**Robotic lawn mower for 800 m²**

**Who and why**
- For owners of mid-size gardens with a boundary wire, sold online by a garden brand.
- Returns come from water damage, flat batteries and damage in the parcel.

**Use**
- Keeps 800 m² mown, on slopes up to 30%.
- Cuts from 25 mm or lower to 45 mm or higher, set from above without tools.
- Drives through 600 mm passages.
- 18 V battery; 30 W average; 1.1 hours a charge.
- Owners set its working hours on the mower itself.

**Size and strength**
- At most 620 × 430 × 260 mm and 8 kg.
- Takes three times its weight on any one wheel.

**Safety and environment**
- EN 50636-2-107 for robotic mowers.
- Blades stop within 2 s when anyone presses STOP or lifts the mower, at any corner or by its handle. No single broken wire may defeat this.
- Backs away from obstacles.
- IP44; sun, rain, wet grass and fertiliser.

**Delivery and upkeep**
- Arrives assembled; passes 0.8 m parcel drops in its carton.
- Starts after three months in a warehouse at 30% charge. A flat battery must recover on the station.
- Owners change blades in five minutes with one key. The battery comes out with hand tools.

**Charging station (separate product, fixed)**
- 28 V, 1.3 A.
- Two sprung contacts, 168 mm apart, press up against the mower 31 mm above the ground. The mower drives in nose first; the station's end stop is set to suit.
- Feeds the boundary wire with pulses.

**Volume and supply**
- 30,000 a year.
- We are a garden-appliance maker with plastics moulding, press shop, machining and electronics assembly. Suppliers cover castings, forgings, extrusions, tube work, sheet metal, rubber, springs, 3D printing, thermoforming, plating and painting, motors and batteries.

The designer's answer:

**What the brief asks in numbers**

At the 8 kg limit, a 30% slope pulls back with 8 × 9.81 × 0.287 = 22.5 N. Rolling in grass, at 15% of the weight, adds about 11.5 N. Three times the weight on one wheel is 235 N. These loads size the drives, shafts and caster.

**1. Turning at the lawn's edge: driven wheels in front**

Two driven wheels steer by their speed difference, and one caster trails. The mower turns about the front axle, so its nose sweeps only about 200 mm ahead at the boundary, while the tail swings over lawn. With the drive at the rear, the long end would sweep the flower bed. Four driven wheels would grip better, but need two more gearmotors and scrub the turf. The price of front drive is less grip uphill.

**2. Wheel drives that fit the width**

- The wheels are 184 mm across the lugs. The slope and rolling loads need 34 N × 0.092 m / 2 = 1.6 N m each.
- An 18 V, 12 W brushless motor with a 100:1 planetary gearbox gives 2 N m rated and 4 peak, at 36 rpm or 0.35 m/s.
- Both 80 mm gearmotors lie along the axle and leave 64 mm between them. The mower is 380 mm wide over the hub caps.
- The wheel load doesn't reach the gearbox. Two 6900 bearings, 17 mm apart, carry a 10 mm stainless shaft. With 235 N at the tread's outer edge, the outer bearing takes 235 × 54 / 17 = 750 N, against a static rating of about 1.3 kN. The shaft sees 235 × 33.9 / 87 = 92 MPa at its circlip groove; annealed 303 yields at 190 or more.
- The caster's 8 mm steel stem sees up to 235 × 42.8 / 50.3 = 200 MPa with the load in the middle of its tread, and about 235 MPa with the load on the tread's edge. Mild steel yields at 235 MPa and would have no margin there. So the stem is of 23MnB4, like the blade screws, quenched and tempered after bending to strength class 8.8, which yields at 640 MPa.

**3. Cutting on 30 W: three small swinging blades**

A rigid steel bar of 160 × 25 × 2 mm weighs 63 g and stores about 5 J at 2,600 rpm. A 3 g blade on a pivot stores about 0.4 J and folds back from a stone. Three such blades sweep 160 mm, driven directly by a 25 W motor. Both long edges are ground, so the disc can turn either way.

At the sides and rear, a guard wall stands 12 mm outside the blade tips and reaches down to 15 mm above the ground. Level with the shell's hem, at 28 mm, it would leave the lowest blades 8 mm below it, within reach of feet. At 15 mm it ends 5 mm below them and 2.4 mm below their screws. The price is ground clearance.

**4. Height without tipping the mower**

Raising the whole mower on its wheels would move both drives. I move only the cutting unit, about 0.55 kg. A knob under the hatch turns a drum whose thread lifts the motor's cup, while three ribs stop the cup from turning.

A single thread of 6 mm pitch would need five turns for 30 mm. Six starts give a 36 mm lead, so 300° covers 20 to 50 mm and one scale shows all seven settings. So steep a thread can run back: the unit's weight puts 5.4 N × 36 / 2π = 31 N mm on the knob. A sprung ball in seven dimples resists with roughly 200 N mm.

**5. One dry box**

Sealing each motor and board separately multiplies the leaks. Instead, one tub and lid hold the motors and boards.

- A 4 mm sponge cord lies in a 2.8 mm groove, squeezed by 30%, inside the 14 screws.
- Rubber bellows close the gap round the moving cup. They have 62 mm of wall where the lowest cut needs 47.
- A rimmed clamp ring with six screws squeezes the bellows' flange from 1.8 to 1.4 mm.
- Lip seals close the wheel shafts, an O-ring the knob's neck, and a membrane vent evens out the pressure.

The tub is PP-GF30 and the lid PBT-GF30, since neither swells in the damp. The lid is PBT because the adhesive keypad holds on it.

**6. A lift that can't be missed**

The shell rests on four posts, each with 10 mm of travel, in rubber grommets. Magnets in two diagonal posts face Hall switches inside the lid. With any one post raised to its stop, one magnet has risen by at least 5 mm. That should lower its field at the switches from 35 to 9 mT; they open below 10.5. The only handle is the band over the window in the shell's tail, so carrying the mower lifts the shell first. The grommets then carry its weight; their grip on the posts is to be worked out. Springs on the front posts keep long grass from raising the nose.

**7. STOP through a sealed wall**

A 5 mm press must move a magnet far enough to switch through the lid. A lever with arms of 11 and 37 mm turns the last 3.5 mm into 12 mm, which should lower the field from 65 to 7 mT. The other 1.5 mm is play, so that the magnet can follow the lid when a knock raises the tail.

Each sensor has two channels, one of which acts without the controller. Only a magnet in its place means "run", so a broken core or a missing shell stops the mower. STOP cuts all three motors; a lift cuts only the blades, so that the mower can back away.

**8. Obstacles without a bumper switch**

A moving bumper adds joints and switches in the dirt. The controller reads wheel current instead and subtracts the slope, taken from a tilt sensor. Free rolling takes an estimated 0.3 to 0.5 N m a wheel; slipping against a tree takes an estimated 0.8 to 1.5.

**9. Power, storage and docking**

Five 18650 cells give 18 V × 2.1 Ah = 37.8 Wh; 1.1 hours at 30 W uses 33. The pack lies flat in a bay under the tub, behind a gasketed cover with six screws. Switched off, the mower may draw 0.2 mA: 0.44 Ah in three months, from the 0.63 Ah at 30% charge. The station also feeds the 3.3 V converter, so a flat pack wakes.

Two nickel-plated bronze skids with 45° ramps slide onto the station's contacts. A plain hem on the nose skirt, at 28 mm, would strike the contacts first, so it has two notches, 30 mm wide and open up to 45 mm above the ground. Each lead rises from the skid's hollow through a rubber plug, out of the grass.

**How the pieces are made**

- **Shell, skirt, ring, hatch:** moulded ASA, which stands sunlight. Thermoforming could shape the shell, but not its bosses and hinge saddles. Arches and pockets follow the mould's draw; a slide forms the handle's window.
- **Tub and lid:** moulded, with ribs and bosses drafted. The tub needs a slide at each wheel drive.
- **Sliding parts:** acetal for drum, post caps and button carrier.
- **Motor mounts and disc:** PA6-GF30 for stiffness. Crush ribs hold the bearings without machining.
- **Metal:** turned shafts and disc hub, stamped blades and contacts, headed blade screws, a caster stem that is bent, then hardened.
- **Rubber and foam:** moulded bellows and boots, die-cut gaskets.
- **Bought:** gearmotors, blade motor, battery, bearings, seals, keypad, display, magnets and fasteners.

**Assembly and service**

1. Fit the caster bearings, lead plugs and battery socket to the tub.
2. Build motor, cup, nut and drum as a unit. Lower it in, then fit bellows and clamp ring from below.
3. Slide each wheel drive in from its side; four screws hold it.
4. Fit contacts, loop board, main board and seal.
5. Build up the lid. Plug in its leads while it is held above the tub; they have service loops. The blade motor's lead hangs in a loop for the height travel.
6. Close the lid; fit knob, battery, caster, wheels and disc.
7. Build the shell and press it onto its four ball-ended posts.

Blades come off with a 3 mm hex key, the battery from below.

**Check against the brief**

- **Size:** met, 550 × 380 × 230 mm of at most 620 × 430 × 260. **Mass:** met, 7.0 kg of at most 8.
- **600 mm passage:** the width fits, with 110 mm each side. The tail reaches 370 mm behind the axle, so the mower can't turn round in the middle of the passage; steering through is to be tested.
- **800 m²:** 0.16 × 0.35 m/s gives 220 m² a charge, and about four charges fit in 12 hours. Random coverage is to be tested, and so is the guard's 15 mm of ground clearance on uneven lawn.
- **Cutting height:** met, 20 to 50 mm where 25 to 45 is asked, from above.
- **30% slope:** torque met. Grip on wet grass is to be tested; the wheels need a friction of about 0.5. If they slip, they need deeper lugs.
- **18 V:** met. **30 W and 1.1 hours:** a new pack suffices, with 37.8 Wh for 33, but one aged below 87% doesn't; 2.5 Ah cells of the same size would suffice down to 73%. The pack's life in charges is to be worked out; average draw is to be tested.
- **Three times the weight on a wheel:** met for shaft, drive bearings and caster stem, which sees about 235 MPa at the tread's edge and yields at 640. The mouldings are to be tested.
- **Blade stop in 2 s:** resistors short the winding whenever its supply is off; 0.8 s is estimated, to be tested with STOP and with a lift at each corner and by the handle. **Broken wire:** met for the sensors' leads; the stopping time with one of the blade motor's phases broken is to be tested. The other two brake half as hard, so resistors that stop the disc in 1.2 s would then take about 2 × 1.2 = 2.4 s. I give winding and resistors together two thirds of that resistance: 1.2 × 2/3 = 0.8 s on three phases, and 2 × 0.8 = 1.6 s on two.
- **EN 50636-2-107:** to be tested. At 20 and 25 mm the blades run below the shell's hem, and the guard is open in front, which is the weak spot for feet. Whether the guard reaches low enough, and whether its open front keeps feet out, the standard's foot probe must show. If it gets in, the tub needs bars across the front.
- **IP44, obstacles, parcel drops:** to be tested. The carton must still be designed. **Fertiliser:** corrosion of the zinc-plated stem and blade screws is to be tested.
- **30,000 a year:** moulds and press tools suit it; machine hours are to be worked out.
- **Storage:** to be tested; only 0.19 Ah is left to cover the cells' self-discharge and the start. **Flat-pack recovery:** to be tested.
- **Working hours:** met, by a keypad, display and clock under the hatch. **Blade and battery access:** provided; the five minutes are to be timed.
- **Station:** the skids match the contacts, 168 mm apart and 31 mm high. The notches that let the contacts pass the nose skirt are to be tried on the station. Two coils on the loop board pick up the boundary wire's pulses; their range is to be tested.

One more point stays open: the blades end 110 mm inside the hub caps, so a strip stays uncut along walls. The garden brand must say whether it may.

design.py (build123d, millimetres) builds the pieces and their assembly, and ends with product, the parts list, where each made piece names the folder of its shop programs. Its other words: bodies: what moves as one, the first standing still; joins: how the copies of a body hold; joints: a tree, each at 0 in the pose drawn; holds_by: the pair that keeps a setting, or hand, or load; stops: copies that meet at the end of a range; couples: gears, screws, belts and cables; followers: pushed along until they touch; rolls: how it runs on the floor; springs: their two ends; cables: drawn only; order: each copy with the way it comes from, and how far; show: about six seconds of the product at work; along: threaded on before the wire is fixed; slings: cloth or cord fast to two bodies; yearly: how many are made in a year; spec: the ratings, loads, sizes and flows of such a product; drives: what moves each axis; unit: two parts of one bought reducer or screw. Part 1 of 3:

FILE: design.py
"""Robotic lawn mower for 800 m2: two driven front wheels, a trailing caster and a disc with three swinging blades.
The nose points to -y, the left wheel is at +x, and the drive axle lies above the origin."""
import math
from functools import cache

from build123d import *

SHELL_WALL, POCKET_WALL, WALL, THIN, RIB = 3.4, 2.4, 3, 2.5, 2
DRAFT, FINE_DRAFT = 1, 0.6

# Thread-forming screws: size, pilot hole, clearance hole, boss
BIG, MID, SMALL = (4.2, 3.3, 4.6, 9), (3.5, 2.7, 3.9, 7.5), (2.9, 2.25, 3.3, 6)

# Character lines of the body, half of each, from the nose to the tail: x, y, z
RIM = [(0, -145, 159), (64, -137, 164), (99, -118, 179), (109, -93, 200), (113, -48, 218), (109, 11, 229),
       (102, 77, 230), (91, 140, 226), (75, 192, 220), (44, 225, 215), (0, 235, 214)]
MOUTH = [(0, -98, 179), (38, -94, 182), (62, -82, 189), (75, -59, 200), (78, -25, 209), (76, 24, 215),
         (72, 79, 216), (66, 132, 214), (57, 173, 213), (33, 197, 214), (0, 204, 214)]
# The shoulder, with the crown of the flank above it and the step of the bumper under it
SHOULDER = [(0, -176, 96, 5, 4), (72, -170, 96, 5, 4), (134, -146, 95, 6, 3.5), (162, -107, 94, 5, 1), (166, -52, 108, 3, 0),
            (165, 15, 130, 2, 0), (162, 88, 150, 4, 0), (149, 168, 159, 5, 0), (132, 268, 158, 4, 0), (85, 346, 160, 3, 0),
            (0, 367, 164, 3, 0)]
HEM_Z, SIDE_LEAN, SHOULDER_BLEND = 28, 0.025, 18
ARCH_Y, ARCH_Z, ARCH_R, ARCH_OPENING_R, ARCH_X = 2, 86, 113, 106, 183
ARCH_EDGE_BLEND, ARCH_ROOT_BLEND = 14, 24
SEAM_Z, SEAM_KNEE_Y, SEAM_RISE = 130, -122, 26
RING_PROUD, RING_GAP, HATCH_GAP = 1.5, 0.7, 0.8
HANDLE_WINDOW = (108, 50, 108)  # width, height, middle: the band over it is the carrying handle, so that a hand always lifts the shell

# The deck under the ring: y, z of its top
DECK_LOW, DECK_HIGH = 167, 198
DECK = [(-160, 142), (-110, DECK_LOW), (-70, DECK_LOW), (-25, DECK_HIGH), (250, DECK_HIGH)]
DECK_OPENING, DRAIN = (128, -72, 146), (0, -141)  # width, front, rear; the drain lies at the lowest point
RING_SCREWS = [(98, -84, DECK_LOW), (92, -12, DECK_HIGH), (83, 100, DECK_HIGH), (30, 212, DECK_HIGH)]
RING_HOLES = (28, 15, 22, 18)  # depth of each screw's hole
SKIRT_SCREWS = [(24, -151.5, 16), (118, -130, 18)]  # x, y, depth of the hole
CARRIER_SCREWS = [(70, 256, 27.5), (32, 294, 21.5)]

# Hatch
HATCH_TOP_Y, HATCH_TOP_Z, HATCH_BEVEL = 65, 228.5, 21
NOTCH_HALF, NOTCH_RISE, NOTCH_DEPTH = 23, 9.5, 17
HATCH_SEAM_Y, HATCH_SEAM_GAP, HATCH_SEAM_Z = 152, 2, 222
CHEEK_SEAM_X, CHEEK_SEAM_W, CHEEK_SEAM_DEPTH = 40, 1.2, 0.8
HINGE_Y, HINGE_Z, HINGE_PIN_D, HINGE_X, HINGE_W, HINGE_DEPTH, HINGE_RIBS = 172, 214.4, 6.4, 22, 16, 11, 3
SADDLES = [HINGE_X + side * (HINGE_W / 2 + 2.6) for side in (-1, 1)]
HATCH_OPENS = 100
COVER_SCREW, COVER_HOLE, COVER_WALL = (35.5, 160), 22.5, 3.5
CATCH_Y, CATCH_Z = -81, 184

# Stop button: a bar bent about a centre ahead of it
STOP_CENTRE_Y, STOP_FRONT_R, STOP_WIDTH, STOP_HALF, STOP_TOP_Z = 149, 110, 25, 43, 213
STOP_Y = STOP_CENTRE_Y + STOP_FRONT_R + STOP_WIDTH / 2
STOP_FLANGE_Z, STOP_TRAVEL, STOP_STEM_Y, STOP_STEM_Z, STOP_GUIDE_Z = 186, 5, 247, 152, (152.5, 179)
STOP_SPRINGS, STOP_SEAT_Z = [(24, STOP_Y - 3), (-24, STOP_Y - 3)], 194

# Stop lever: its cup rests on the lid, and the button's stem rocks it, which lifts its magnet 12 mm off the sensor.
# Its nose has play under the stem, so that the cup follows the lid down when a knock raises the shell's tail
LEVER_TAIL, LEVER_ARM, LEVER_SEAT, LEVER_W, LEVER_NOSE_R, LEVER_DROP, LEVER_PLAY = 11, 37, 14, 9.4, 2.5, 8, 1.5
LEVER_Y, LEVER_Z = STOP_STEM_Y - LEVER_TAIL, STOP_STEM_Z - LEVER_PLAY - LEVER_NOSE_R
LEVER_DIP, LEVER_SWING = (math.degrees(math.asin(way / LEVER_TAIL)) for way in (LEVER_PLAY, STOP_TRAVEL - LEVER_PLAY))
LEVER_PIN_D, LEVER_PIN_L, LEVER_SPIGOT, LEVER_SPRING_AT = 3, 16, 4.8, (0, LEVER_Y - LEVER_SEAT)
STOP_MAGNET_D, STOP_MAGNET_H, STOP_MAGNET_AT = 10, 4, (0, LEVER_Y - LEVER_ARM, LEVER_Z - LEVER_DROP + 1)

# Shell posts
POSTS = [(76, -94), (-76, -94), (76, 235), (-76, 235)]
SENSING = (1, 4)  # these carry a magnet and stand on a diagonal: with any post at its stop, one of them has risen by half the lift or more
SPRUNG = POSTS[:2]  # springs keep long grass from lifting the nose; the tail lies by its weight, so that it rises before the chassis does
GROMMET_HOLE, POST_D, POST_NECK_D, LIFT = 14, 10, 7, 10
LIFT_POSTS = [POSTS[k - 1] for k in SENSING]
MAGNET_D, MAGNET_H, MAGNET_SEAT = 6, 3, 6.15
WELL_D, WELL_Z, POST_FLANGE, POST_EARS, CAP_T = 20.4, 117, 3, 17.5, 3
CAP_SEAL, CAP_GROOVE = (22, 1.5), (2, 1.15)  # O-ring: bore, cord; its groove: width, depth

# Chassis
TUB_HALF, TUB_FRONT, TUB_REAR, TUB_R = 106, -126, 268, 35
FLOOR_Z, STEP_Y, STEP_Z, RIM_Z, SHELF_Z = 45, 32, 92, 128, 140
FLANGE_OUT, FLANGE_T, SEAL_OUT, SEAL_D, GROOVE_W, GROOVE_H = 7.5, 5.6, 2.25, 4, 5.5, 2.8
RIM_OUT, RIM_BOSS, APRON_OUT = 11, 16, 21.5
LIP_PLAY, RIM_SLOT, LOCATING_Y = 0.9, 1.6, 42  # two round holes locate the lid; the others are slots along it
RIM_SCREWS = [(TUB_HALF + RIM_OUT, y) for y in (-85, -42, LOCATING_Y, 130, 215)] + [(55, TUB_FRONT - RIM_OUT), (40, TUB_REAR + RIM_OUT)]
CONSOLE_HALF, CONSOLE_FRONT, CONSOLE_REAR, CONSOLE_Z = 56, -56, 161, 183
TAIL_HALF, TAIL_REAR, TAIL_DEPTH = 56, 315, 16
GUARD_R, GUARD_Z, GUARD_RAMP = 92, 15, 30
VENT, VENT_D = (-67, 9), 6.4  # over the buzzer
FORK_X, FORK_Y, LOOM_Z = 48, (170, 86), 112.5

# Battery bay and charging contacts
BAY_HALF, BAY_FRONT, BAY_REAR, BAY_Z = 50, -98, -28, 70
BAY_Y, BAY_LAND, BAY_RIB = (BAY_FRONT + BAY_REAR) / 2, 16, 4
BAY_SPONGE, BAY_GASKET, BAY_GASKET_W = 3, 2, 5.5  # thickness free and squeezed, width
BAY_HOLES = [(x, y) for x in (60, -60) for y in (25, -25)] + [(0, 45), (0, -45)]
BAY_SCREWS = [(x, BAY_Y + y) for x, y in BAY_HOLES]
BAY_WINDOW, SOCKET_HOLE, PACK_PLUG, PACK_PITCH = (0, -81), (15, 9), (10, 4.6), 3
CELL_D, CELL_L, CELLS, SLEEVE = 18.4, 65, 5, 0.3
PACK_W = CELLS * CELL_D + 2 * SLEEVE
CONTACT_X, CONTACT_Y, CONTACT_PITCH, CONTACT_W, CONTACT_T, CONTACT_DROP = 84, -76, 54, 14, 0.8, 13
LEAD_PLUG_HOLE = 7
CONTACT_NOTCH = (30, 17)  # width, and height above the hem, of the notches through which the station's contacts pass the nose skirt

# Drive wheels; a module's sizes run along x
AXLE_Z = WHEEL_R = 92
WHEEL_X, WHEEL_W, TYRE_R, LUGS, SPOKES, WHEEL_ANGLE = 148, 26, 85, 20, 6, 10
COVER_R, COVER_T, CAP_HOLE, INLAY_R, INLAY_W, COVER_SCREW_R = 87, 2.2, 28, (27, 62), 10, 74
HUB_X, WEB_X = 152, 170
GEAR_X, GEAR_D, GEAR_L, GEAR_PCD, MOTOR_D, MOTOR_L, GEAR_RATIO = 112, 42, 40, 35, 42, 40, 100
PAD_X, PAD_BORE, MOUNT_HALF, MOUNT_PITCH, MOUNT_T, MOUNT_GASKET = 120, 48, 28, 44, 4, 1.2
BEARING_X, SEAL_X, NOSE_X, LIP_SEAL_D, STAND_OFF = (117, 134), 143, 150, 24, 7
SHAFT_D, SHAFT_FLATS, SHAFT_FROM, SHAFT_TO, SHAFT_STUB, SHAFT_STUB_FLATS = 10, 8, 102, 182, 8, 6
BEARING_6900, BEARING_608 = (10, 13.8, 22, 6), (8, 12.5, 22, 7)  # bore, inner ring, outside, width

# Cutting unit, in heights above the blades
CUT_Y, CUT_HEIGHT, CUT_TRAVEL, CUT_D = 120, 35, 30, 160
BLADE_L, BLADE_W, BLADE_T, BLADE_HOLE, BLADE_HEEL, BLADE_BEVEL = 34.5, 18, 0.75, 5.3, 8.5, 18
BLADE_R = round(math.sqrt((CUT_D / 2) ** 2 - (BLADE_W / 2) ** 2) - BLADE_L + BLADE_HEEL, 1)
DISC_R, DISC_Z, HUB_Z, HUB_D, HUB_T, HUB_PILOT, HUB_SCREW_R = 65, 1.5, 10, 34, 6, 14, 12
CUP_R, CUP_FLOOR, CUP_TOP, CUP_RIB_R, CUP_RIB_FROM, CUP_EAR_R, CUP_EAR_H = 31, 21, 113, 35, 46, 34.5, 11
CUTTER_D, CUTTER_L, CUTTER_PCD, CUTTER_PILOT, CUTTER_SHAFT = 42, 42, 32, 22, 8
MOTOR_SEAL_GROOVE = 1.15
GUIDE_R, GUIDE_Z, CLAMP_R, CUP_RIB_W = 37, 120, 56, 3.4
BELLOWS_R, BELLOWS_WALL, BELLOWS_FLANGE = 48, 1, 4
CLAMP_T, CLAMP_RECESS, CLAMP_RIM = 4, 1.4, 9.5  # the ring that squeezes the bellows' flange
RIB_ANGLES, EAR_ANGLES = (0, 120, 240), (60, 180, 300)

# Height adjuster: a six-start drum under the knob
DRUM_R, THREAD_H, THREAD_LEAD, THREAD_STARTS, THREAD_PLAY, DRUM_Z = 23.5, 3, 36, 6, 0.2, 130
NUT_LUG_Z, NUT_LUG_ANGLE = 7.5, 90
NECK_D, NECK_FLATS, KNOB_Z, KNOB_R, KNOB_HUB_H, ORING_Z = 20, 16, 194, 27, 7, 187
KNOB_TURN = 360 * CUT_TRAVEL / THREAD_LEAD
DETENT_R, DETENT_BALL, DETENT_DEPTH, DETENT_TUBE, DETENTS = 19, 5, 1.2, 9.4, 7

# Caster
CASTER_Y, CASTER_R, CASTER_W, CASTER_TRAIL, TOWER_Z = 293, 40, 28, 26, 100
STEM_D, STEM_TOP, STEM_ARM_Z, STEM_ARM, STEM_END, STEM_BEND = 8, 134, 82, 34, -20, 12

# Boards: width, length, middle, underside, holes about the middle
BOARD_T, BOARD_CORNER, BOARD_HOLE = 1.6, 3, 3.2
MAIN = dict(size=(156, 120), at=(0, -4, 116.5), holes=[(34, -50), (-34, -50), (58, 50), (-58, 50)],
            front=dict(battery=0, charge=19, loop=-19, lift_front=49),
            top=dict(left=(32, 52), blade=(0, 52), right=(-32, 52), stop=(46, 12), lift_rear=(-46, 12), panel=(0, -20)))
LOOP = dict(size=(140, 28), at=(0, -104, 81), holes=[(28, 9), (-28, 9)], socket=(-14, 5))
PANEL = dict(size=(88, 80), at=(0, 10, 172), holes=[(39, 35), (-39, 35), (39, -35), (-39, -35)], socket=(0, -4))
SENSOR = dict(size=(44, 22), holes=[(POST_EARS, 0), (-POST_EARS, 0)], socket=(0, -5), switches=(2.2, 2))
SENSOR_Z, STOP_SENSOR_Y = WELL_Z - THIN, STOP_MAGNET_AT[1] - SENSOR["switches"][1]
KEYPAD, WINDOW, WINDOW_CORNER, WINDOW_Y, TAIL_Y = (88, 100), (66, 24), 4, 31, -39


# ---------------------------------------------------------------- moulded features

def lean(height, angle=DRAFT):
    return abs(height) * math.tan(math.radians(angle))


def both(places):
    """The places and their mirror images."""
    return [(side * x, *rest) for x, *rest in places for side in (1, -1)]


def polar(radius, angle):
    return radius * math.cos(math.radians(angle)), radius * math.sin(math.radians(angle))


def peg(places, d, tip, root, angle=FINE_DRAFT, mode=Mode.ADD):
    """Round bosses or holes along z: d across at the tip, growing toward the root."""
    wide, low = d / 2 + lean(root - tip, angle), min(tip, root)
    with Locations(*[(x, y, low) for x, y, *_ in places]):
        if angle:
            Cone(*((wide, d / 2) if root < tip else (d / 2, wide)), abs(tip - root), align=(Align.CENTER, Align.CENTER, Align.MIN), mode=mode)
        else:
            Cylinder(d / 2, abs(tip - root), align=(Align.CENTER, Align.CENTER, Align.MIN), mode=mode)


def bore(places, d, z0, z1, mode=Mode.SUBTRACT):
    """Seats and pin holes, which have no draft."""
    peg(places, d, z0, z1, 0, mode)


def pilot_holes(places, mouth):
    """Blind holes for 3.5 screws that enter from below; each place is x, y and a depth."""
    for x, y, depth in places:
        peg([(x, y)], MID[1] + 0.1 - 2 * lean(depth, FINE_DRAFT), mouth + depth, mouth, mode=Mode.SUBTRACT)


def bearing_seat(at, d, floor, mouth):
    """A drafted pocket with six crush ribs, which have no draft and are 0.1 tight on the ring."""
    with BuildPart(mode=Mode.PRIVATE) as pocket:
        peg([(0, 0)], d + 0.1, floor, mouth, DRAFT)
        with BuildSketch(Plane.XY.offset(floor)):
            with PolarLocations(d / 2, 6):
                Rectangle(2, 1.2)
            Circle((d - 0.09) / 2, mode=Mode.SUBTRACT)
        extrude(amount=math.copysign(5.5, mouth - floor), mode=Mode.SUBTRACT)
    return pocket.part.moved(Location((*at, 0)))


def pad(x0, x1, y0, y1, r, tip, root, angle=DRAFT, mode=Mode.ADD):
    """A block or pocket with corners of radius r: these sizes at the tip, growing toward the root."""
    sections = []
    for z, more in ((tip, 0), (root, lean(root - tip, angle))):
        with BuildSketch(Plane(origin=((x0 + x1) / 2, (y0 + y1) / 2, z)), mode=Mode.PRIVATE) as section:
            w, h = abs(x1 - x0) + 2 * more, abs(y1 - y0) + 2 * more
            RectangleRounded(w, h, r + more) if r else Rectangle(w, h)
        sections.append(section.sketch)
    if angle:
        return loft(sections, ruled=True, mode=mode)
    return extrude(sections[0], root - tip, dir=(0, 0, 1), mode=mode)


def block(at, width, length, z0, z1, mode=Mode.ADD):
    """A block or window about that place, without draft."""
    pad(at[0] - width / 2, at[0] + width / 2, at[1] - length / 2, at[1] + length / 2, 0, z0, z1, 0, mode)


def tapered(outline, tip, root, angle=DRAFT, mode=Mode.ADD):
    """An outline of lines and arcs: true at the tip, growing toward the root."""
    face = outline.faces()[0].moved(Location((0, 0, tip)))
    grown = Face(face.outer_wire().offset_2d(lean(root - tip, angle), kind=Kind.INTERSECTION)).moved(Location((0, 0, root - tip)))
    return loft([face, grown], ruled=True, mode=mode)


def turned(points, at=(0, 0), mode=Mode.ADD):
    """A profile of r, z revolved about an upright axis."""
    with BuildSketch(Plane(origin=(*at, 0), x_dir=(1, 0, 0), z_dir=(0, -1, 0)), mode=Mode.PRIVATE) as profile:
        Polygon(*points, align=None)
    return revolve(profile.sketch, Axis((*at, 0), (0, 0, 1)), mode=mode)


# ---------------------------------------------------------------- sculpted surfaces

def blend(a, b, width):
    """The lesser of two distances, rounded where they are alike."""
    return min(a, b) - max(width - abs(a - b), 0) ** 3 / (6 * width ** 2)


def ease(t):
    t = min(max(t, 0), 1)
    return t * t * (3 - 2 * t)


def line_through(stations):
    """A closed, symmetric curve through the stations, as a function of the station number."""
    points = stations + [(-x, *rest) for x, *rest in stations[-2:0:-1]]
    poles, n = points, len(points)
    for _ in range(40):
        poles = [[(6 * v - a - b) / 4 for v, a, b in zip(points[i], poles[i - 1], poles[(i + 1) % n])] for i in range(n)]

    def at(u):
        i, t = math.floor(u), u % 1
        weights = (1 - t) ** 3, 3 * t ** 3 - 6 * t * t + 4, -3 * t ** 3 + 3 * t * t + 3 * t + 1, t ** 3
        return [sum(w * poles[(i + k - 1) % n][j] for k, w in enumerate(weights)) / 6 for j in range(len(points[0]))]
    return at


rim_line, mouth_line, shoulder_line = map(line_through, (RIM, MOUTH, SHOULDER))
LAST = len(RIM) - 1


def beside(line, u, out=0.0, up=0.0):
    """A point that lies out from a character line, and up from it."""
    (x, y, z), a, b = line(u), line(u - 0.01), line(u + 0.01)
    run = math.hypot(b[0] - a[0], b[1] - a[1])
    return Vector(x + out * (b[1] - a[1]) / run, y - out * (b[0] - a[0]) / run, z + up)


def steps(count):
    return [LAST * k / count for k in range(count + 1)]


def level(row, z, size=1.0):
    """A row laid flat at height z, and scaled about the hatch's top."""
    return [Vector(p.X * size, HATCH_TOP_Y + (p.Y - HATCH_TOP_Y) * size, z) for p in row]


def inside(rows, wall):
    """The rows of a surface's inner face."""
    flip, out = (lambda p: Vector(-p.X, p.Y, p.Z)), []
    for j, row in enumerate(rows):
        below, above, around = rows[max(j - 1, 0)], rows[min(j + 1, len(rows) - 1)], [flip(row[1]), *row, flip(row[-2])]
        out.append([p - (around[i + 2] - around[i]).cross(above[i] - below[i]).normalized() * wall for i, p in enumerate(row)])
    return out


def skin(*bands, start=-1):
    """A solid from bands of rows. A row is half a closed curve; each band is one smooth face, lofted from
    where the band before it ends; the first and the last row are level. The curves start at the tail (-1) or the nose (1)."""
    def curve(row):
        points = [*row[::start], *(Vector(-p.X, p.Y, p.Z) for p in row[::-start][1:-1])]
        return Wire([Edge.make_spline(points, periodic=True, parameters=list(range(len(points) + 1)))])
    faces, end = [], []
    for band in bands:
        wires = end + [curve(row) for row in band]
        faces += Shell.make_loft(wires, ruled=len(wires) == 2).faces()
        end = wires[-1:]
    solid = Solid(Shell([Face(curve(bands[0][0])), *faces, Face(end[0])]))
    return solid if solid.volume > 0 else -solid


# ---------------------------------------------------------------- shell and nose skirt

def body_rib(u, count=40):
    """The outside from the hem up to the ring: a crowned flank on an upright side, blended into the wheel arch."""
    (ax, ay, az), (sx, sy, sz, crown, step) = rim_line(u), shoulder_line(u)
    run, rise = math.hypot(sx - ax, sy - ay), az - RING_PROUD - sz
    dx, dy, chord = (sx - ax) / run, (sy - ay) / run, math.hypot(run, rise)
    radius = chord ** 2 / (8 * crown) + crown / 2
    cr, cz = run / 2 - rise / chord * (radius - crown), sz + rise / 2 - run / chord * (radius - crown)

    def distance(r, z):
        x, y, over = ax + dx * r, ay + dy * r - ARCH_Y, z - ARCH_Z
        main = -blend(radius - math.hypot(r - cr, z - cz), run + (sz - z) * SIDE_LEAN - r, SHOULDER_BLEND) - step * ease((sz + 8 - z) / 14)
        reach = math.hypot(y, max(over, 0)) + 1e-9
        flare = 0.1 + 0.55 * (y / reach) ** 4 * (1 if y > 0 else 0.7)
        roof = (reach + SIDE_LEAN * min(over, 0) - ARCH_R + 2 * (y / reach) ** 4 - flare * min(ARCH_X - x, 70)) / math.hypot(1, flare)
        arch = -blend(-roof, x - 110, 20)
        return -blend(-blend(main, arch, ARCH_ROOT_BLEND), ARCH_X - x - SIDE_LEAN * over - (y / 100) ** 2, ARCH_EDGE_BLEND)

    points = []
    for k in range(count + 1):
        t = k / count
        flank, aim = max(t - 0.34, 0) / 0.66 * (1 + 6 / chord), math.radians(70 * t)
        r, z, low, high = run * (1 - flank), HEM_Z + (sz - HEM_Z) * min(t / 0.34, 1) + rise * flank, -25, 70
        for _ in range(24):
            middle = (low + high) / 2
            low, high = (middle, high) if distance(r + middle * math.cos(aim), z + middle * math.sin(aim)) < 0 else (low, middle)
        r += low * math.cos(aim)
        points.append(Vector(ax + dx * r, ay + dy * r, z + low * math.sin(aim)))
    return points


@cache
def body_skins():
    """The body as a solid, and the room inside its wall. The ribs stand closest behind the arch."""
    stations, u = [0], 0
    while u < LAST:
        u += 0.19 - 0.14 * math.exp(-((u - 6.25) / 0.75) ** 2) - 0.09 * math.exp(-((u - 3.2) / 0.8) ** 2)
        stations.append(u)
    outer = [list(row) for row in zip(*(body_rib(s * LAST / u) for s in stations))]
    inner = inside(outer, SHELL_WALL)
    inner[0] = level(inner[0], HEM_Z - 1)
    return skin(outer, [level(outer[-1], 250, 0.8)]), skin(inner, [level(inner[-1], 245, 0.75)])


def ring_pocket(wall=0, floor=0):
    """The pocket in which the ring lies, grown by its wall and its floor."""
    rows = [[beside(rim_line, u, RING_GAP + wall + lean(1) * (z - rim_line(u)[2]), z - rim_line(u)[2]) for u in steps(50)] for z in (130, 260)]
    with BuildPart(mode=Mode.PRIVATE) as pocket:
        with BuildSketch(Plane.YZ):
            Polygon(*[(y, z - floor) for y, z in DECK], (DECK[-1][0], 255), (DECK[0][0], 255), align=None)
        extrude(amount=130, both=True)
        add(skin(rows), mode=Mode.INTERSECT)
    return pocket.part


def arch_openings():
    with BuildPart(mode=Mode.PRIVATE) as tool:
        with BuildSketch(Plane.YZ.offset(142)):
            with BuildLine():
                r, spread = ARCH_OPENING_R, lean(ARCH_Z - 20)
                top = ThreePointArc((ARCH_Y - r, ARCH_Z), (ARCH_Y, ARCH_Z + r), (ARCH_Y + r, ARCH_Z))
                Polyline(top @ 1, (ARCH_Y + r + spread, 20), (ARCH_Y - r - spread, 20), top @ 0)
            make_face()
        extrude(amount=60)
        mirror(about=Plane.YZ)
    return tool.part


def below_seam(down=0, draft=0):
    """What lies under the nose's seam, which is level at the front and rises toward the arches."""
    level = [(y, SEAM_Z - down + (y - SKIRT_SCREWS[0][1]) * lean(1, draft)) for y in (-230, SEAM_KNEE_Y + lean(down, SEAM_RISE / 2))]
    top = level[1][1] + lean(-80 - level[1][0], SEAM_RISE)
    with BuildPart(mode=Mode.PRIVATE) as tool:
        with BuildSketch(Plane.YZ):
            Polygon((-230, 0), (0, 0), (0, top), (-80, top), *level[::-1], align=None)
            fillet(vertices().sort_by_distance((*level[1], 0))[0], 14 + down)
        extrude(amount=250, both=True)
    return tool.part


def stop_outline(more):
    """The stop button in plan, grown by more."""
    with BuildSketch(mode=Mode.PRIVATE) as plan:
        with Locations((0, STOP_CENTRE_Y)):
            Circle(STOP_FRONT_R + STOP_WIDTH + more)
            Circle(STOP_FRONT_R - more, mode=Mode.SUBTRACT)
        with Locations((0, STOP_Y)):
            Rectangle(2 * (STOP_HALF + more), 80, mode=Mode.INTERSECT)
        fillet(plan.vertices().group_by(Axis.Y)[-1], 12 + more)
        fillet(plan.vertices().group_by(Axis.Y)[0], 4 + more)
    return plan.sketch


def handle_window():
    width, height, middle = HANDLE_WINDOW
    with BuildPart(mode=Mode.PRIVATE) as tool:
        with BuildSketch(Plane.XZ.offset(-345)):
            with Locations((0, middle)):
                RectangleRounded(width, height, 14)
        extrude(amount=-80, taper=-DRAFT)
    return tool.part


@cache
def shell_outside():
    with BuildPart() as outside:
        add(body_skins()[0])
        with BuildPart(mode=Mode.SUBTRACT):
            with BuildPart():
                add(ring_pocket())
                # saddles of the hatch's pins and the post of its catch
                for x, y in both([(x, HINGE_Y) for x in SADDLES]):
                    pad(x - 1.3, x + 1.3, y - 6, y + 6, 0, HINGE_Z + 1.4, DECK_HIGH - 1, FINE_DRAFT, Mode.SUBTRACT)
                peg([(0, CATCH_Y)], 10, CATCH_Z, DECK_LOW - 1, DRAFT, Mode.SUBTRACT)
                bore([(0, CATCH_Y)], MAGNET_SEAT, CATCH_Z - MAGNET_H, CATCH_Z + 1, Mode.ADD)
                with BuildSketch(Plane.YZ):
                    with Locations((HINGE_Y, HINGE_Z + 3)):
                        SlotCenterToCenter(6, HINGE_PIN_D + 0.3, rotation=90)
                extrude(amount=40, both=True)
            add(below_seam())
    return outside.part


@cache
def shell_room():
    collar_z = STOP_FLANGE_Z + RIB
    with BuildPart() as room:
        add(body_skins()[1])
        with BuildPart(mode=Mode.SUBTRACT):
            add(ring_pocket(POCKET_WALL, WALL))
            # ribs that lead the hinges' load into the pocket's wall
            for x, rear in both(zip(SADDLES, (235, 230))):
                pad(x - 1.1, x + 1.1, HINGE_Y - 7.5, rear, 0, DECK_HIGH - 15, DECK_HIGH - 1, FINE_DRAFT)
            pad(-77, 77, HINGE_Y + 14, HINGE_Y + 16.2, 0, DECK_HIGH - 15, DECK_HIGH - 1, FINE_DRAFT)
            tapered(stop_outline(WALL), collar_z, 225)
            peg(both(CARRIER_SCREWS), MID[3] - 0.5, DECK_LOW, 215)
            peg(both(SKIRT_SCREWS), MID[3] - 0.5, SEAM_Z - 2, 175)
            pilot_holes(both(CARRIER_SCREWS), DECK_LOW)
            pilot_holes(both(SKIRT_SCREWS), SEAM_Z - 2)
        with BuildPart():
            add(arch_openings())
            tapered(stop_outline(0.6), 220, collar_z - 1, FINE_DRAFT)
            width, front, rear = DECK_OPENING
            pad(-width / 2, width / 2, front, rear, 24, DECK_HIGH + 1, DECK_LOW - 6)
            inner, outer = SADDLES[0] + 1.7, SADDLES[1] - 1.7
            for x0, x1, end in ((-outer, outer, HINGE_Y - 8), (inner, outer, HINGE_Y + 12.6), (-outer, -inner, HINGE_Y + 12.6)):
                pad(x0, x1, rear - 10, end, 0, DECK_HIGH + 1, DECK_HIGH - 5, 0)
            bore([DRAIN], 5, DECK[0][1], DECK_LOW - 15, Mode.ADD)
            for x, y, z in both(RING_SCREWS + [(*COVER_SCREW, DECK_HIGH)]):
                bore([(x, y)], MID[2], z - 4, z + 1, Mode.ADD)
            bore(POSTS[:2], GROMMET_HOLE, DECK_LOW - 4, DECK_LOW + 1, Mode.ADD)
            peg([(0, CATCH_Y)], 5, CATCH_Z - MAGNET_H - RIB, DECK_LOW - 4)
    return room.part


def make_shell():
    with BuildPart() as shell:
        add(shell_outside())
        add(shell_room(), mode=Mode.SUBTRACT)
        add(handle_window(), mode=Mode.SUBTRACT)
    return shell.part


@cache
def skirt_outside():
    with BuildPart() as outside:
        add(body_skins()[0])
        add(below_seam(), mode=Mode.INTERSECT)
        pad(-200, 200, -60, 10, 0, 0, 160, 0, Mode.SUBTRACT)
    return outside.part


def skirt_shelf(y):
    """The underside of the shelf by which the skirt is screwed on: it is drawn from the mould toward the rear."""
    return SEAM_Z - WALL + (y - SKIRT_SCREWS[0][1]) * lean(1, FINE_DRAFT)


@cache
def skirt_room():
    shelf = skirt_shelf(-180)
    with BuildPart() as room:
        add(body_skins()[1])
        add(below_seam(WALL, FINE_DRAFT), mode=Mode.INTERSECT)
        with BuildPart():
            with BuildSketch(Plane.XY.offset(shelf - 1)):
                with BuildLine():
                    edge = Spline((-150, -92), (-120, -117), (-72, -141), (0, -150), (72, -141), (120, -117), (150, -92))
                    Polyline(edge @ 1, (150, -50), (-150, -50), edge @ 0)
                make_face()
                with Locations(*[(x, y) for x, y, _ in both(SKIRT_SCREWS[:1])]):
                    Circle(6, mode=Mode.SUBTRACT)
            extrude(amount=30)
            add(arch_openings())
            bore(both(SKIRT_SCREWS), MID[2], shelf - 1, SEAM_Z + 1, Mode.ADD)
    return room.part


def contact_notches():
    """They widen toward the rear, as the skirt is drawn."""
    width, height = CONTACT_NOTCH
    with BuildPart(mode=Mode.PRIVATE) as tool:
        with BuildSketch(Plane.XZ.offset(185)):
            with Locations((CONTACT_X, HEM_Z)):
                RectangleRounded(width, 2 * height, 6)
        extrude(amount=-45, taper=-DRAFT)
        mirror(about=Plane.YZ)
    return tool.part


def make_nose_skirt():
    with BuildPart() as skirt:
        add(skirt_outside())
        add(skirt_room(), mode=Mode.SUBTRACT)
        add(contact_notches(), mode=Mode.SUBTRACT)
    return skirt.part


# ---------------------------------------------------------------- ring

def funnel(u, share, edge):
    """A point of the ring's top, that share of the way from the mouth to the rim, keeping edge away from both."""
    a, b = beside(mouth_line, u, edge, 0.2), beside(rim_line, u, -edge)
    return a + (b - a) * share - Vector(0, 0, 2.4 * share * (1 - share))


def row_of(line, out, up, count=50):
    return [beside(line, u, out, up) for u in steps(count)]


@cache
def ring_outside():
    top = [[funnel(u, 1 - k / 5, RIB) for u in steps(50)] for k in range(6)]
    foot, throat = level([beside(rim_line, u, lean(rim_line(u)[2] - 135)) for u in steps(50)], 135), row_of(mouth_line, -0.3, -11)
    return skin([foot, row_of(rim_line, 0, -2)], [row_of(rim_line, -0.6, -0.6), top[0]], top[1:],
                [row_of(mouth_line, 0.6, -0.3), row_of(mouth_line, 0, -1.5)], [throat], [level(throat, 160, 0.3)])


@cache
def ring_room():
    top = [[funnel(u, 1 - k / 5, RIB + 0.2) for u in steps(50)] for k in range(6)]
    under = [[Vector(p.X, p.Y, p.Z - THIN * abs(THIN / (p.Z - q.Z))) for p, q in zip(*pair)] for pair in zip(top, inside(top, THIN))]
    brim, hub = row_of(rim_line, 8, -7), row_of(mouth_line, -4, -8.5)
    with BuildPart() as room:
        add(skin([level(brim, 130), brim], [row_of(rim_line, -RIB + 0.1, -7)], [under[0]], under[1:],
                 [row_of(mouth_line, RIB - 0.1, -8.5)], [hub], [level(hub, 170, 0.35)]))
        with BuildPart(mode=Mode.SUBTRACT):
            for (x, y, z), depth in zip(RING_SCREWS, RING_HOLES):
                peg(both([(x, y)]), MID[3] - 0.5, z, 235)
                pilot_holes(both([(x, y, depth)]), z)
    return room.part


def make_ring():
    with BuildPart() as ring:
        add(ring_outside())
        add(ring_room(), mode=Mode.SUBTRACT)
    return ring.part


# ---------------------------------------------------------------- hatch and hinge cover

def hatch_top(x, y):
    along = y - HATCH_TOP_Y
    return HATCH_TOP_Z - (abs(along) / (40 if along < 0 else 57)) ** 2.5 - x * x / 1200


@cache
def hatch_skins(start=-1, wall=THIN):
    """The dome that hatch and hinge cover share, and the room under it: a crowned top, a broad bevel, a brow over the finger notch."""
    stations, rows = [LAST * (0.6 * t + 0.4 * t * t) for t in (k / 64 for k in range(65))], []
    for inset in (0, 3, 6, 9, 12, 15, 18, 20.5, 23, 26):
        rows.append([])
        for u in stations:
            p, t = beside(mouth_line, u, -HATCH_GAP), inset / HATCH_BEVEL
            p -= Vector(p.X, 0.45 * (p.Y - HATCH_TOP_Y)).normalized() * inset
            z = p.Z + (hatch_top(p.X, p.Y) - p.Z) * blend(t * (1.2 - 0.2 * t), 1, 0.22)
            brow = NOTCH_RISE * ease((NOTCH_HALF + 5 - p.X) / 13) * max(1 - inset / NOTCH_DEPTH, 0) ** 1.6 * (p.Y < 0)
            rows[-1].append(Vector(p.X, p.Y, z + brow))
    for size in (0.95, 0.88, 0.79, 0.68, 0.56, 0.44, 0.32, 0.2, 0.08):
        rows.append([Vector(p.X, p.Y, hatch_top(p.X, p.Y)) for p in level(rows[9], 0, size)])
    under = inside(rows, wall)
    rows[-1] = level(rows[-1], HATCH_TOP_Z)
    under[-1] = level(under[-1], HATCH_TOP_Z - wall)
    foot = level([beside(mouth_line, u, 2) for u in stations], 165)
    brim = [Vector(q.X, q.Y, p.Z) for p, q in zip(under[0], (beside(mouth_line, u, 6) for u in stations))]
    return skin([foot, rows[0]], rows[1:], start=start), skin([level(brim, 160), brim], [under[0]], under[1:], start=start)


def beyond_seam(side):
    """All behind (1) or ahead of (-1) the hatch's seam."""
    y = HATCH_SEAM_Y - side * HATCH_SEAM_GAP / 2
    with BuildPart(mode=Mode.PRIVATE) as tool:
        with BuildSketch(Plane.YZ):
            top = lean(240 - HATCH_SEAM_Z, 25 if side < 0 else DRAFT)  # the cover's edge is bevelled to clear the hinge arms
            Polygon((y - side * top, 240), (y, HATCH_SEAM_Z), (y + side * lean(HATCH_SEAM_Z - 150), 150), (y + side * 300, 150), (y + side * 300, 240), align=None)
        extrude(amount=100, both=True)
    return tool.part


@cache
def hatch_outside():
    with BuildPart() as outside:
        add(hatch_skins()[0])
        add(beyond_seam(1), mode=Mode.SUBTRACT)
    return outside.part


@cache
def hatch_room():
    with BuildPart() as room:
        add(hatch_skins()[1])
        with BuildPart(mode=Mode.SUBTRACT):  # the boss of the catch's magnet
            peg([(0, CATCH_Y)], 9.5, CATCH_Z, 215)
            bore([(0, CATCH_Y)], MAGNET_SEAT, CATCH_Z, CATCH_Z + MAGNET_H)
            peg([(0, CATCH_Y)], 4.5, CATCH_Z + 13, CATCH_Z, mode=Mode.SUBTRACT)
    return room.part


HINGE_EYE, HINGE_HEEL = HINGE_PIN_D / 2, (12, -27)
GULF_R = HINGE_Y - HATCH_SEAM_Y + HATCH_SEAM_GAP / 2 - lean(HATCH_SEAM_Z - HINGE_Z)
GULF_END = (-HINGE_EYE - 0.3, -math.sqrt(GULF_R ** 2 - (HINGE_EYE + 0.3) ** 2))


def gooseneck(depth, heel, run_out):
    """A hinge's section about its pin, drawn out sideways: an arc of that depth round the cover's edge, and a leg up to the pin."""
    outer = GULF_R + depth
    roof = [(-y, hatch_top(HINGE_X, HINGE_Y - y) - THIN / 2 - HINGE_Z) for y in (GULF_R + 0.2, outer + run_out / 2, outer + run_out)]
    with BuildPart(mode=Mode.PRIVATE) as prism:
        with BuildSketch(Plane(origin=(HINGE_X, HINGE_Y, HINGE_Z), x_dir=(0, 1, 0), z_dir=(1, 0, 0))):
            with BuildLine():
                gulf = RadiusArc((-GULF_R, 0), GULF_END, -GULF_R)
                back = RadiusArc((-outer, 0), (-0.2, -math.sqrt(outer ** 2 - 0.2 ** 2)), -outer)
                Polyline(gulf @ 0, *roof, back @ 0)
                Polyline(gulf @ 1, (-HINGE_EYE, 0), *heel, back @ 1)
            make_face()
        extrude(amount=HINGE_W, both=True)
    return prism.part


@cache
def hinge_arms():
    """Two ribbed goosenecks that reach under the hinge cover; 32 N on the open hatch gives them 26 MPa."""
    first, pitch, low = HINGE_X - HINGE_W / 2, (HINGE_W - RIB) / (HINGE_RIBS - 1), HINGE_Z - GULF_R - HINGE_DEPTH - 1
    with BuildPart(mode=Mode.PRIVATE) as arms:
        with BuildPart():
            for k in range(HINGE_RIBS):
                pad(first + k * pitch, first + k * pitch + RIB, 90, 200, 0, low, 230, FINE_DRAFT)
            add(gooseneck(HINGE_DEPTH, [(HINGE_EYE, 0), HINGE_HEEL], 36), mode=Mode.INTERSECT)
        with BuildPart():
            pad(first + 1, first + HINGE_W - 1, 90, 200, 0, low, 230, FINE_DRAFT)
            add(gooseneck(THIN, [(0.3, 0)], 1), mode=Mode.INTERSECT)
        with Locations((HINGE_X, HINGE_Y, HINGE_Z)):
            Cylinder(HINGE_EYE, SADDLES[1] - SADDLES[0] + 2.6, rotation=(0, 90, 0))
        mirror(about=Plane.YZ)
    return arms.part


def make_hatch():
    with BuildPart() as hatch:
        add(hatch_outside())
        add(hatch_room(), mode=Mode.SUBTRACT)
        add(hinge_arms())
    return hatch.part


@cache
def cover_outside():
    with BuildPart() as outside:
        add(hatch_skins(1, COVER_WALL)[0])
        add(beyond_seam(-1), mode=Mode.SUBTRACT)
        with BuildPart(mode=Mode.SUBTRACT):
            for x, y in both([(CHEEK_SEAM_X, HATCH_SEAM_Y)]):
                pad(x - CHEEK_SEAM_W / 2, x + CHEEK_SEAM_W / 2, y - 5, y + 36, 0, 210, 230)
            add(hatch_skins(1, COVER_WALL)[0].moved(Location((0, 0, -CHEEK_SEAM_DEPTH))), mode=Mode.SUBTRACT)
    return outside.part


@cache
def cover_room():
    with BuildPart() as room:
        add(hatch_skins(1, COVER_WALL)[1])
        with BuildPart(mode=Mode.SUBTRACT):
            peg(both([COVER_SCREW]), MID[3] + 0.5, DECK_HIGH, 230)
            for x, y in both([(SADDLES[0], HINGE_Y)]):  # these keep the pins in their saddles
                pad(x - 1, x + 1, y - 3, y + 3, 0, HINGE_Z + HINGE_PIN_D / 2 + 0.3, 226, FINE_DRAFT)
            pilot_holes(both([(*COVER_SCREW, COVER_HOLE)]), DECK_HIGH)
    return room.part


def make_hinge_cover():
    with BuildPart() as cover:
        add(cover_outside())
        add(cover_room(), mode=Mode.SUBTRACT)
    return cover.part


# ---------------------------------------------------------------- stop button

def stop_crown(down):
    """What lies under the button's top: level in the middle, falling toward the ends and the rear."""
    with BuildPart(mode=Mode.PRIVATE) as crown:
        with BuildSketch(Plane(origin=(0, STOP_Y, STOP_TOP_Z - down), x_dir=(1, 0, 0), z_dir=(0, -1, 0.08))):
            with BuildLine():
                top = ThreePointArc((-36, -2), (0, 0), (36, -2))
                Polyline(top @ 1, (50, -11), (50, -60), (-50, -60), (-50, -11), top @ 0)
            make_face()
            fillet(vertices().group_by(Axis.Y)[-1], 10)
        extrude(amount=40, both=True)
    return crown.part


def make_stop_button():
    stem = [(0, STOP_STEM_Y)]
    with BuildPart() as button:
        tapered(stop_outline(0), 220, STOP_FLANGE_Z, FINE_DRAFT)
        add(stop_crown(0), mode=Mode.INTERSECT)
        fillet([e for f in button.faces() if abs(f.normal_at().Z) < 0.1 for e in f.edges() if e.bounding_box().min.Z > STOP_SEAT_Z], 1.5)
        with BuildSketch(Plane.XY.offset(STOP_FLANGE_Z)):
            add(stop_outline(THIN))
        extrude(amount=RIB)
        with BuildSketch(Plane.XY.offset(STOP_FLANGE_Z + RIB)):  # the stem's arm
            Polygon((-5, STOP_STEM_Y - 6.5), (5, STOP_STEM_Y - 6.5), (12, STOP_STEM_Y + 13), (-12, STOP_STEM_Y + 13), align=None)
            fillet(vertices(), 2)
        extrude(amount=-RIB - 1.5)
        with BuildPart(mode=Mode.SUBTRACT):
            tapered(stop_outline(-THIN), 220, STOP_FLANGE_Z, FINE_DRAFT)
            add(stop_crown(THIN), mode=Mode.INTERSECT)
            peg(STOP_SPRINGS, 8.4, STOP_SEAT_Z, 220, mode=Mode.SUBTRACT)  # seats of the springs
            peg(STOP_SPRINGS, 4.4, STOP_TOP_Z - 3.2, STOP_SEAT_Z)
        # the stem that guides it and rocks the lever
        peg(stem, 9.4, STOP_STEM_Z, STOP_FLANGE_Z)
        chamfer(button.faces().sort_by(Axis.Z)[0].edges(), 1.5)
        peg(stem, 5, STOP_STEM_Z + THIN, STOP_FLANGE_Z + RIB, mode=Mode.SUBTRACT)
    return button.part


def across_lever(d, length, y=LEVER_Y, mode=Mode.ADD):
    """A hub or hole along x, level with the stop lever's pin."""
    with Locations((0, y, LEVER_Z)):
        Cylinder(d / 2, length, rotation=(0, 90, 0), mode=mode)


def make_stop_lever():
    """A nose under the button's stem, a hub, a spigot for the spring and a cup for the magnet."""
    top, cup, cup_d = LEVER_Z + THIN / 2, [STOP_MAGNET_AT], STOP_MAGNET_D + 4
    with BuildPart() as lever:
        pad(-LEVER_W / 2 + 0.5, LEVER_W / 2 - 0.5, STOP_MAGNET_AT[1], STOP_STEM_Y, 0, top - THIN, top, 0)
        across_lever(2 * LEVER_NOSE_R, LEVER_W - 5, STOP_STEM_Y)
        across_lever(LEVER_PIN_D + 4, LEVER_W)
        for tip in (LEVER_Z - LEVER_DROP, top):
            peg(cup, cup_d - lean(tip - LEVER_Z) * 2, tip, LEVER_Z, DRAFT)
        peg([LEVER_SPRING_AT], LEVER_SPIGOT, top + THIN, top)
        peg(cup, STOP_MAGNET_D + 0.1, STOP_MAGNET_AT[2], top, mode=Mode.SUBTRACT)
        across_lever(LEVER_PIN_D + 0.2, LEVER_W, mode=Mode.SUBTRACT)
    return lever.part


def make_button_carrier():
    """Holds the stop button's springs, its lever and the rear grommets."""
    under, stem = DECK_LOW - WALL, [(0, STOP_STEM_Y)]
    with BuildPart() as carrier:
        with BuildSketch(mode=Mode.PRIVATE) as plan:
            Polygon(*[(-92, 219), (-20, 208), (20, 208), (92, 219), (92, 250), (40, 304), (-40, 304), (-92, 250)], align=None)
            fillet(plan.vertices(), 10)
        tapered(plan.sketch, under - 4, DECK_LOW)
        tapered(offset(plan.sketch, -THIN, mode=Mode.PRIVATE), under, under - 4, mode=Mode.SUBTRACT)
        for tip in STOP_GUIDE_Z:  # long enough for the button not to jam when it is struck at one end
            peg(stem, 14.6, tip, DECK_LOW)
        peg(stem, 9.9, *STOP_GUIDE_Z, mode=Mode.SUBTRACT)
        for x in (-35, 35):  # the button bottoms on these ribs
            pad(x - 0.9, x + 0.9, STOP_Y - 23, STOP_Y + 13, 0, STOP_FLANGE_Z - STOP_TRAVEL, DECK_LOW)
        peg(STOP_SPRINGS, 12.6, DECK_LOW + 12, DECK_LOW)
        peg(STOP_SPRINGS, 8.8, DECK_LOW, DECK_LOW + 12, mode=Mode.SUBTRACT)
        for side in (1, -1):  # the lever's lugs
            pad(side * (LEVER_W / 2 + 0.3), side * LEVER_PIN_L / 2, LEVER_Y - 4, LEVER_Y + 4, 0, LEVER_Z - 4, under, FINE_DRAFT)
        across_lever(LEVER_PIN_D - 0.09, LEVER_PIN_L + 2, mode=Mode.SUBTRACT)
        peg([LEVER_SPRING_AT], LEVER_SPIGOT, under - THIN, under)
        bore(POSTS[2:], GROMMET_HOLE, under, DECK_LOW)
        bore(both(CARRIER_SCREWS), MID[2], under, DECK_LOW)
    return carrier.part


# ---------------------------------------------------------------- chassis

def tub_plan(out, tip, root, angle, mode=Mode.ADD):
    """The chassis in plan, grown by out."""
    return pad(-TUB_HALF - out, TUB_HALF + out, TUB_FRONT - out, TUB_REAR + out, TUB_R + out, tip, root, angle, mode)


def tub_body(wall):
    """The tub less a wall: deep round the motors and the battery, shallow over the disc."""
    with BuildPart(mode=Mode.PRIVATE) as body:
        tub_plan(-wall, RIM_Z, FLOOR_Z + wall, -DRAFT)
        pad(-130, 130, STEP_Y - wall, 300, 0, STEP_Z + wall, FLOOR_Z, mode=Mode.SUBTRACT)
        fillet(body.faces().sort_by(Axis.Z)[0].edges(), 5 - wall)
    return body.part


def board_holes(board):
    return [(board["at"][0] + x, board["at"][1] + y) for x, y in board["holes"]]


def round_cutter(radius, angles):
    return [(x, CUT_Y + y) for x, y in (polar(radius, a) for a in angles)]


def square(pitch):
    return [(x * pitch / 2, y * pitch / 2) for x in (1, -1) for y in (1, -1)]


def axle(side, x=0):
    """The frame of a wheel's drive: z runs outward along the axle."""
    return Plane(origin=(side * x, 0, AXLE_Z), x_dir=(0, side, 0), z_dir=(side, 0, 0)).location


def motor_pad():
    root = TUB_HALF - 2
    with BuildPart(mode=Mode.PRIVATE) as boss:
        peg([(0, 0)], PAD_BORE + 6, PAD_X, root)
        peg(square(MOUNT_PITCH), BIG[3] + 0.6, PAD_X, root)
        bore(square(MOUNT_PITCH), BIG[1], TUB_HALF + 1, PAD_X)
    return boss.part


def motor_hole():
    with BuildPart(mode=Mode.PRIVATE) as hole:
        peg([(0, 0)], PAD_BORE + 0.2, TUB_HALF - 6, PAD_X, mode=Mode.ADD)
    return hole.part


def tail_frame():
    """The bracket of the caster's tower. It ends short of the fingers that carry the mower by its shell."""
    low = RIM_Z - TAIL_DEPTH
    with BuildPart(mode=Mode.PRIVATE) as frame:
        pad(-TAIL_HALF, TAIL_HALF, TUB_REAR - 30, TAIL_REAR, 18, RIM_Z, low, -DRAFT)
        pad(-TAIL_HALF + WALL, TAIL_HALF - WALL, TUB_REAR - 40, TAIL_REAR - WALL, 15, RIM_Z - WALL, low, FINE_DRAFT, Mode.SUBTRACT)
        for x in (-9, 9):
            pad(x - 1, x + 1, TUB_REAR - 10, CASTER_Y - 6, 0, TOWER_Z + 2, RIM_Z - 1, FINE_DRAFT)
        pad(-1, 1, CASTER_Y + 10, TAIL_REAR - 1.5, 0, low + 2, RIM_Z - 1, FINE_DRAFT)
        peg([(0, CASTER_Y)], 28, TOWER_Z, RIM_Z - 1)
        pad(-80, 80, 200, TUB_REAR - 2, 0, TOWER_Z, RIM_Z, 0, Mode.SUBTRACT)
    return frame.part


def apron():
    """The second wall round the shallow part, which shields the rim's bosses."""
    with BuildPart(mode=Mode.PRIVATE) as wall:
        tub_plan(APRON_OUT, RIM_Z, STEP_Z, -DRAFT)
        tub_plan(APRON_OUT - WALL - 0.4, RIM_Z - WALL, STEP_Z, FINE_DRAFT, Mode.SUBTRACT)
        pad(-140, 140, -160, STEP_Y + 3, 0, STEP_Z, RIM_Z, -FINE_DRAFT, Mode.SUBTRACT)
        pad(-TAIL_HALF + 2, TAIL_HALF - 2, 200, 320, 0, RIM_Z, STEP_Z, FINE_DRAFT, Mode.SUBTRACT)
    return wall.part


def guard():
    """The wall round the disc. It reaches below the lowest blades and their screws, and its front ends are ramps that ride over the ground."""
    with BuildPart(mode=Mode.PRIVATE) as wall:
        pad(-GUARD_R - RIB, GUARD_R + RIB, -100, CUT_Y + GUARD_R + RIB, GUARD_R + RIB - 1, GUARD_Z, STEP_Z + 1, FINE_DRAFT)
        pad(-GUARD_R, GUARD_R, -110, CUT_Y + GUARD_R, GUARD_R - 1, GUARD_Z, STEP_Z + 1, -DRAFT, Mode.SUBTRACT)
        with BuildSketch(Plane.YZ):
            Polygon((-120, GUARD_Z), (STEP_Y + GUARD_RAMP, GUARD_Z), (STEP_Y - 2, FLOOR_Z + WALL), (STEP_Y - 2, STEP_Z + 1), (-120, STEP_Z + 1), align=None)
        extrude(amount=130, both=True, mode=Mode.SUBTRACT)
    return wall.part


def cutter_guide():
    """The well in which the motor cup slides, with its ribs to the floor."""
    floor = STEP_Z + 1
    with BuildPart(mode=Mode.PRIVATE) as guide:
        peg([(0, 0)], 2 * GUIDE_R + 5.6, GUIDE_Z, floor)
        with BuildPart(mode=Mode.PRIVATE) as rib:
            pad(GUIDE_R + 1, 70, -0.9, 0.9, 0, STEP_Z + 12, floor, FINE_DRAFT)
        with PolarLocations(0, 6, 0):
            add(rib.part)
    return guide.part.moved(Location((0, CUT_Y, 0)))

def guide_bore():
    with BuildPart(mode=Mode.PRIVATE) as room:
        peg([(0, 0)], 2 * GUIDE_R, STEP_Z, GUIDE_Z)
        with BuildPart(mode=Mode.PRIVATE) as fork:
            for side in (1, -1):
                pad(CUP_R + 0.8, GUIDE_R + 1, side * (CUP_RIB_W / 2 + 0.05), side * 3.6, 0, GUIDE_Z, STEP_Z, FINE_DRAFT)
        with PolarLocations(0, len(RIB_ANGLES), RIB_ANGLES[0]):
            add(fork.part, mode=Mode.SUBTRACT)
        pad(-6, 6, -GUIDE_R - 4, -GUIDE_R + 4, 0, STEP_Z, GUIDE_Z)  # the way of the motor's lead
    return room.part.moved(Location((0, CUT_Y, 0)))


CLAMP_SCREWS = round_cutter(CLAMP_R, range(30, 360, 60))
CONTACT_SCREWS = both([(CONTACT_X, CONTACT_Y + side * CONTACT_PITCH / 2) for side in (1, -1)])
LEAD_PLUGS = both([(CONTACT_X, CONTACT_Y)])  # each lies in the hollow of its contact, which shields plug and lead


def make_lower_chassis():
    floor, step, roof = FLOOR_Z + WALL, STEP_Z + WALL, BAY_Z + WALL
    main, board_z, tower = board_holes(MAIN), MAIN["at"][2], [(0, CASTER_Y)]
    with BuildPart() as tub:
        add(tub_body(0))
        tub_plan(FLANGE_OUT, RIM_Z, RIM_Z - FLANGE_T, -DRAFT)
        add([tail_frame(), apron(), guard(), axle(1) * motor_pad(), axle(-1) * motor_pad()])
        # rim bosses, each tied to the wall
        peg(both(RIM_SCREWS), BIG[3] - 0.4, RIM_Z - RIM_BOSS, RIM_Z)
        with BuildPart():
            for x, y in both(RIM_SCREWS):
                if abs(x) > TUB_HALF:
                    pad(math.copysign(TUB_HALF - 1.5, x), x, y - 0.9, y + 0.9, 0, RIM_Z - 15, RIM_Z - 4, FINE_DRAFT)
                else:
                    pad(x - 0.9, x + 0.9, y - math.copysign(RIM_OUT + 1.5, y), y, 0, RIM_Z - 15, RIM_Z - 4, FINE_DRAFT)
        add(tub_body(WALL), mode=Mode.SUBTRACT)
        with BuildPart(mode=Mode.SUBTRACT):  # the seal's groove
            tub_plan(SEAL_OUT + GROOVE_W / 2, RIM_Z - GROOVE_H, RIM_Z, 0)
            tub_plan(SEAL_OUT - GROOVE_W / 2, RIM_Z - GROOVE_H, RIM_Z, 0, Mode.SUBTRACT)
        # battery bay, cutter guide, and the bosses of boards, covers and contacts
        with BuildPart():
            pad(-BAY_HALF - WALL, BAY_HALF + WALL, BAY_FRONT - WALL, BAY_REAR + WALL, 7, roof, floor - 1)
            peg(BAY_SCREWS + CONTACT_SCREWS, MID[3] - 0.5, FLOOR_Z + 13, floor - 1)
            peg(board_holes(LOOP), SMALL[3], LOOP["at"][2], roof - 1)
            peg(main[:2], 12, board_z - 11, roof - 1, 2)
            peg(main[2:], 12, board_z - 11, step - 1, 2)
            peg(main, SMALL[3], board_z, board_z - 12)
            add(cutter_guide())
            peg(CLAMP_SCREWS, MID[3] - 0.5, STEP_Z + 13, step - 1)
            for x in (-70, -25, 25, 70):
                pad(x - 0.9, x + 0.9, BAY_REAR + 2 if abs(x) < BAY_HALF else -12, STEP_Y - 2, 0, floor + 9, floor - 1, FINE_DRAFT)
            for y in (186, 212):
                pad(-TUB_HALF + 2, TUB_HALF - 2, y - 0.9, y + 0.9, 0, step + 9, step - 1, FINE_DRAFT)
            for x, y in both([(FORK_X, y) for y in FORK_Y]):  # forks that keep the rear leads away from the cutting unit
                pad(x - 7.5, x + 7.5, y - 0.9, y + 0.9, 0, LOOM_Z - 2, step - 1, FINE_DRAFT)
                for side in (1, -1):
                    pad(x + side * 4.4, x + side * 7, y - 0.8, y + 0.8, 0, LOOM_Z + 7, LOOM_Z - 3, FINE_DRAFT)
        with BuildPart(mode=Mode.SUBTRACT):
            pad(-BAY_HALF, BAY_HALF, BAY_FRONT, BAY_REAR, 4, BAY_Z, FLOOR_Z)
            for side in (1, -1):  # ribs that locate the pack
                pad(side * 25 - 0.9, side * 25 + 0.9, BAY_Y + CELL_L / 2 + 0.3, BAY_REAR + 1, 0, floor, BAY_Z + 1, FINE_DRAFT, Mode.SUBTRACT)
                for y in (BAY_Y - 18, BAY_Y + 18):
                    pad(side * (PACK_W / 2 + 0.3), side * (BAY_HALF + 1), y - 0.9, y + 0.9, 0, floor, BAY_Z + 1, FINE_DRAFT, Mode.SUBTRACT)
            block(BAY_WINDOW, *SOCKET_HOLE, roof, BAY_Z - 1)
            peg(main[:2], 7, board_z - 13.5, BAY_Z - 1, 2)
            peg(main[2:], 7, board_z - 13.5, STEP_Z, 2)
            add([guide_bore(), axle(1) * motor_hole(), axle(-1) * motor_hole()])
            peg(both(RIM_SCREWS), BIG[1] - 0.2, RIM_Z - RIM_BOSS, RIM_Z)
            bore(BAY_SCREWS + CONTACT_SCREWS, MID[1], FLOOR_Z, FLOOR_Z + 10.5, Mode.ADD)
            bore(CLAMP_SCREWS, MID[1], STEP_Z, STEP_Z + 10.5, Mode.ADD)
            bore(board_holes(LOOP), SMALL[1], LOOP["at"][2] - 8.7, LOOP["at"][2], Mode.ADD)
            bore(main, SMALL[1], board_z - 10, board_z, Mode.ADD)
            bore(LEAD_PLUGS, LEAD_PLUG_HOLE, FLOOR_Z, floor, Mode.ADD)
            # seats of two 608 bearings
            _, _, outside, width = BEARING_608
            peg(tower, outside - 3, TOWER_Z + width, RIM_Z - width)
            add([bearing_seat(*tower, outside, TOWER_Z + width, TOWER_Z), bearing_seat(*tower, outside, RIM_Z - width, RIM_Z)])
    return tub.part


def knob_lead_in():
    """Eases the drum's O-ring into the collar."""
    with BuildPart(mode=Mode.PRIVATE) as cone:
        peg([(0, CUT_Y)], NECK_D + 0.2, CONSOLE_Z - WALL + THIN, CONSOLE_Z - WALL, 20)
    return cone.part
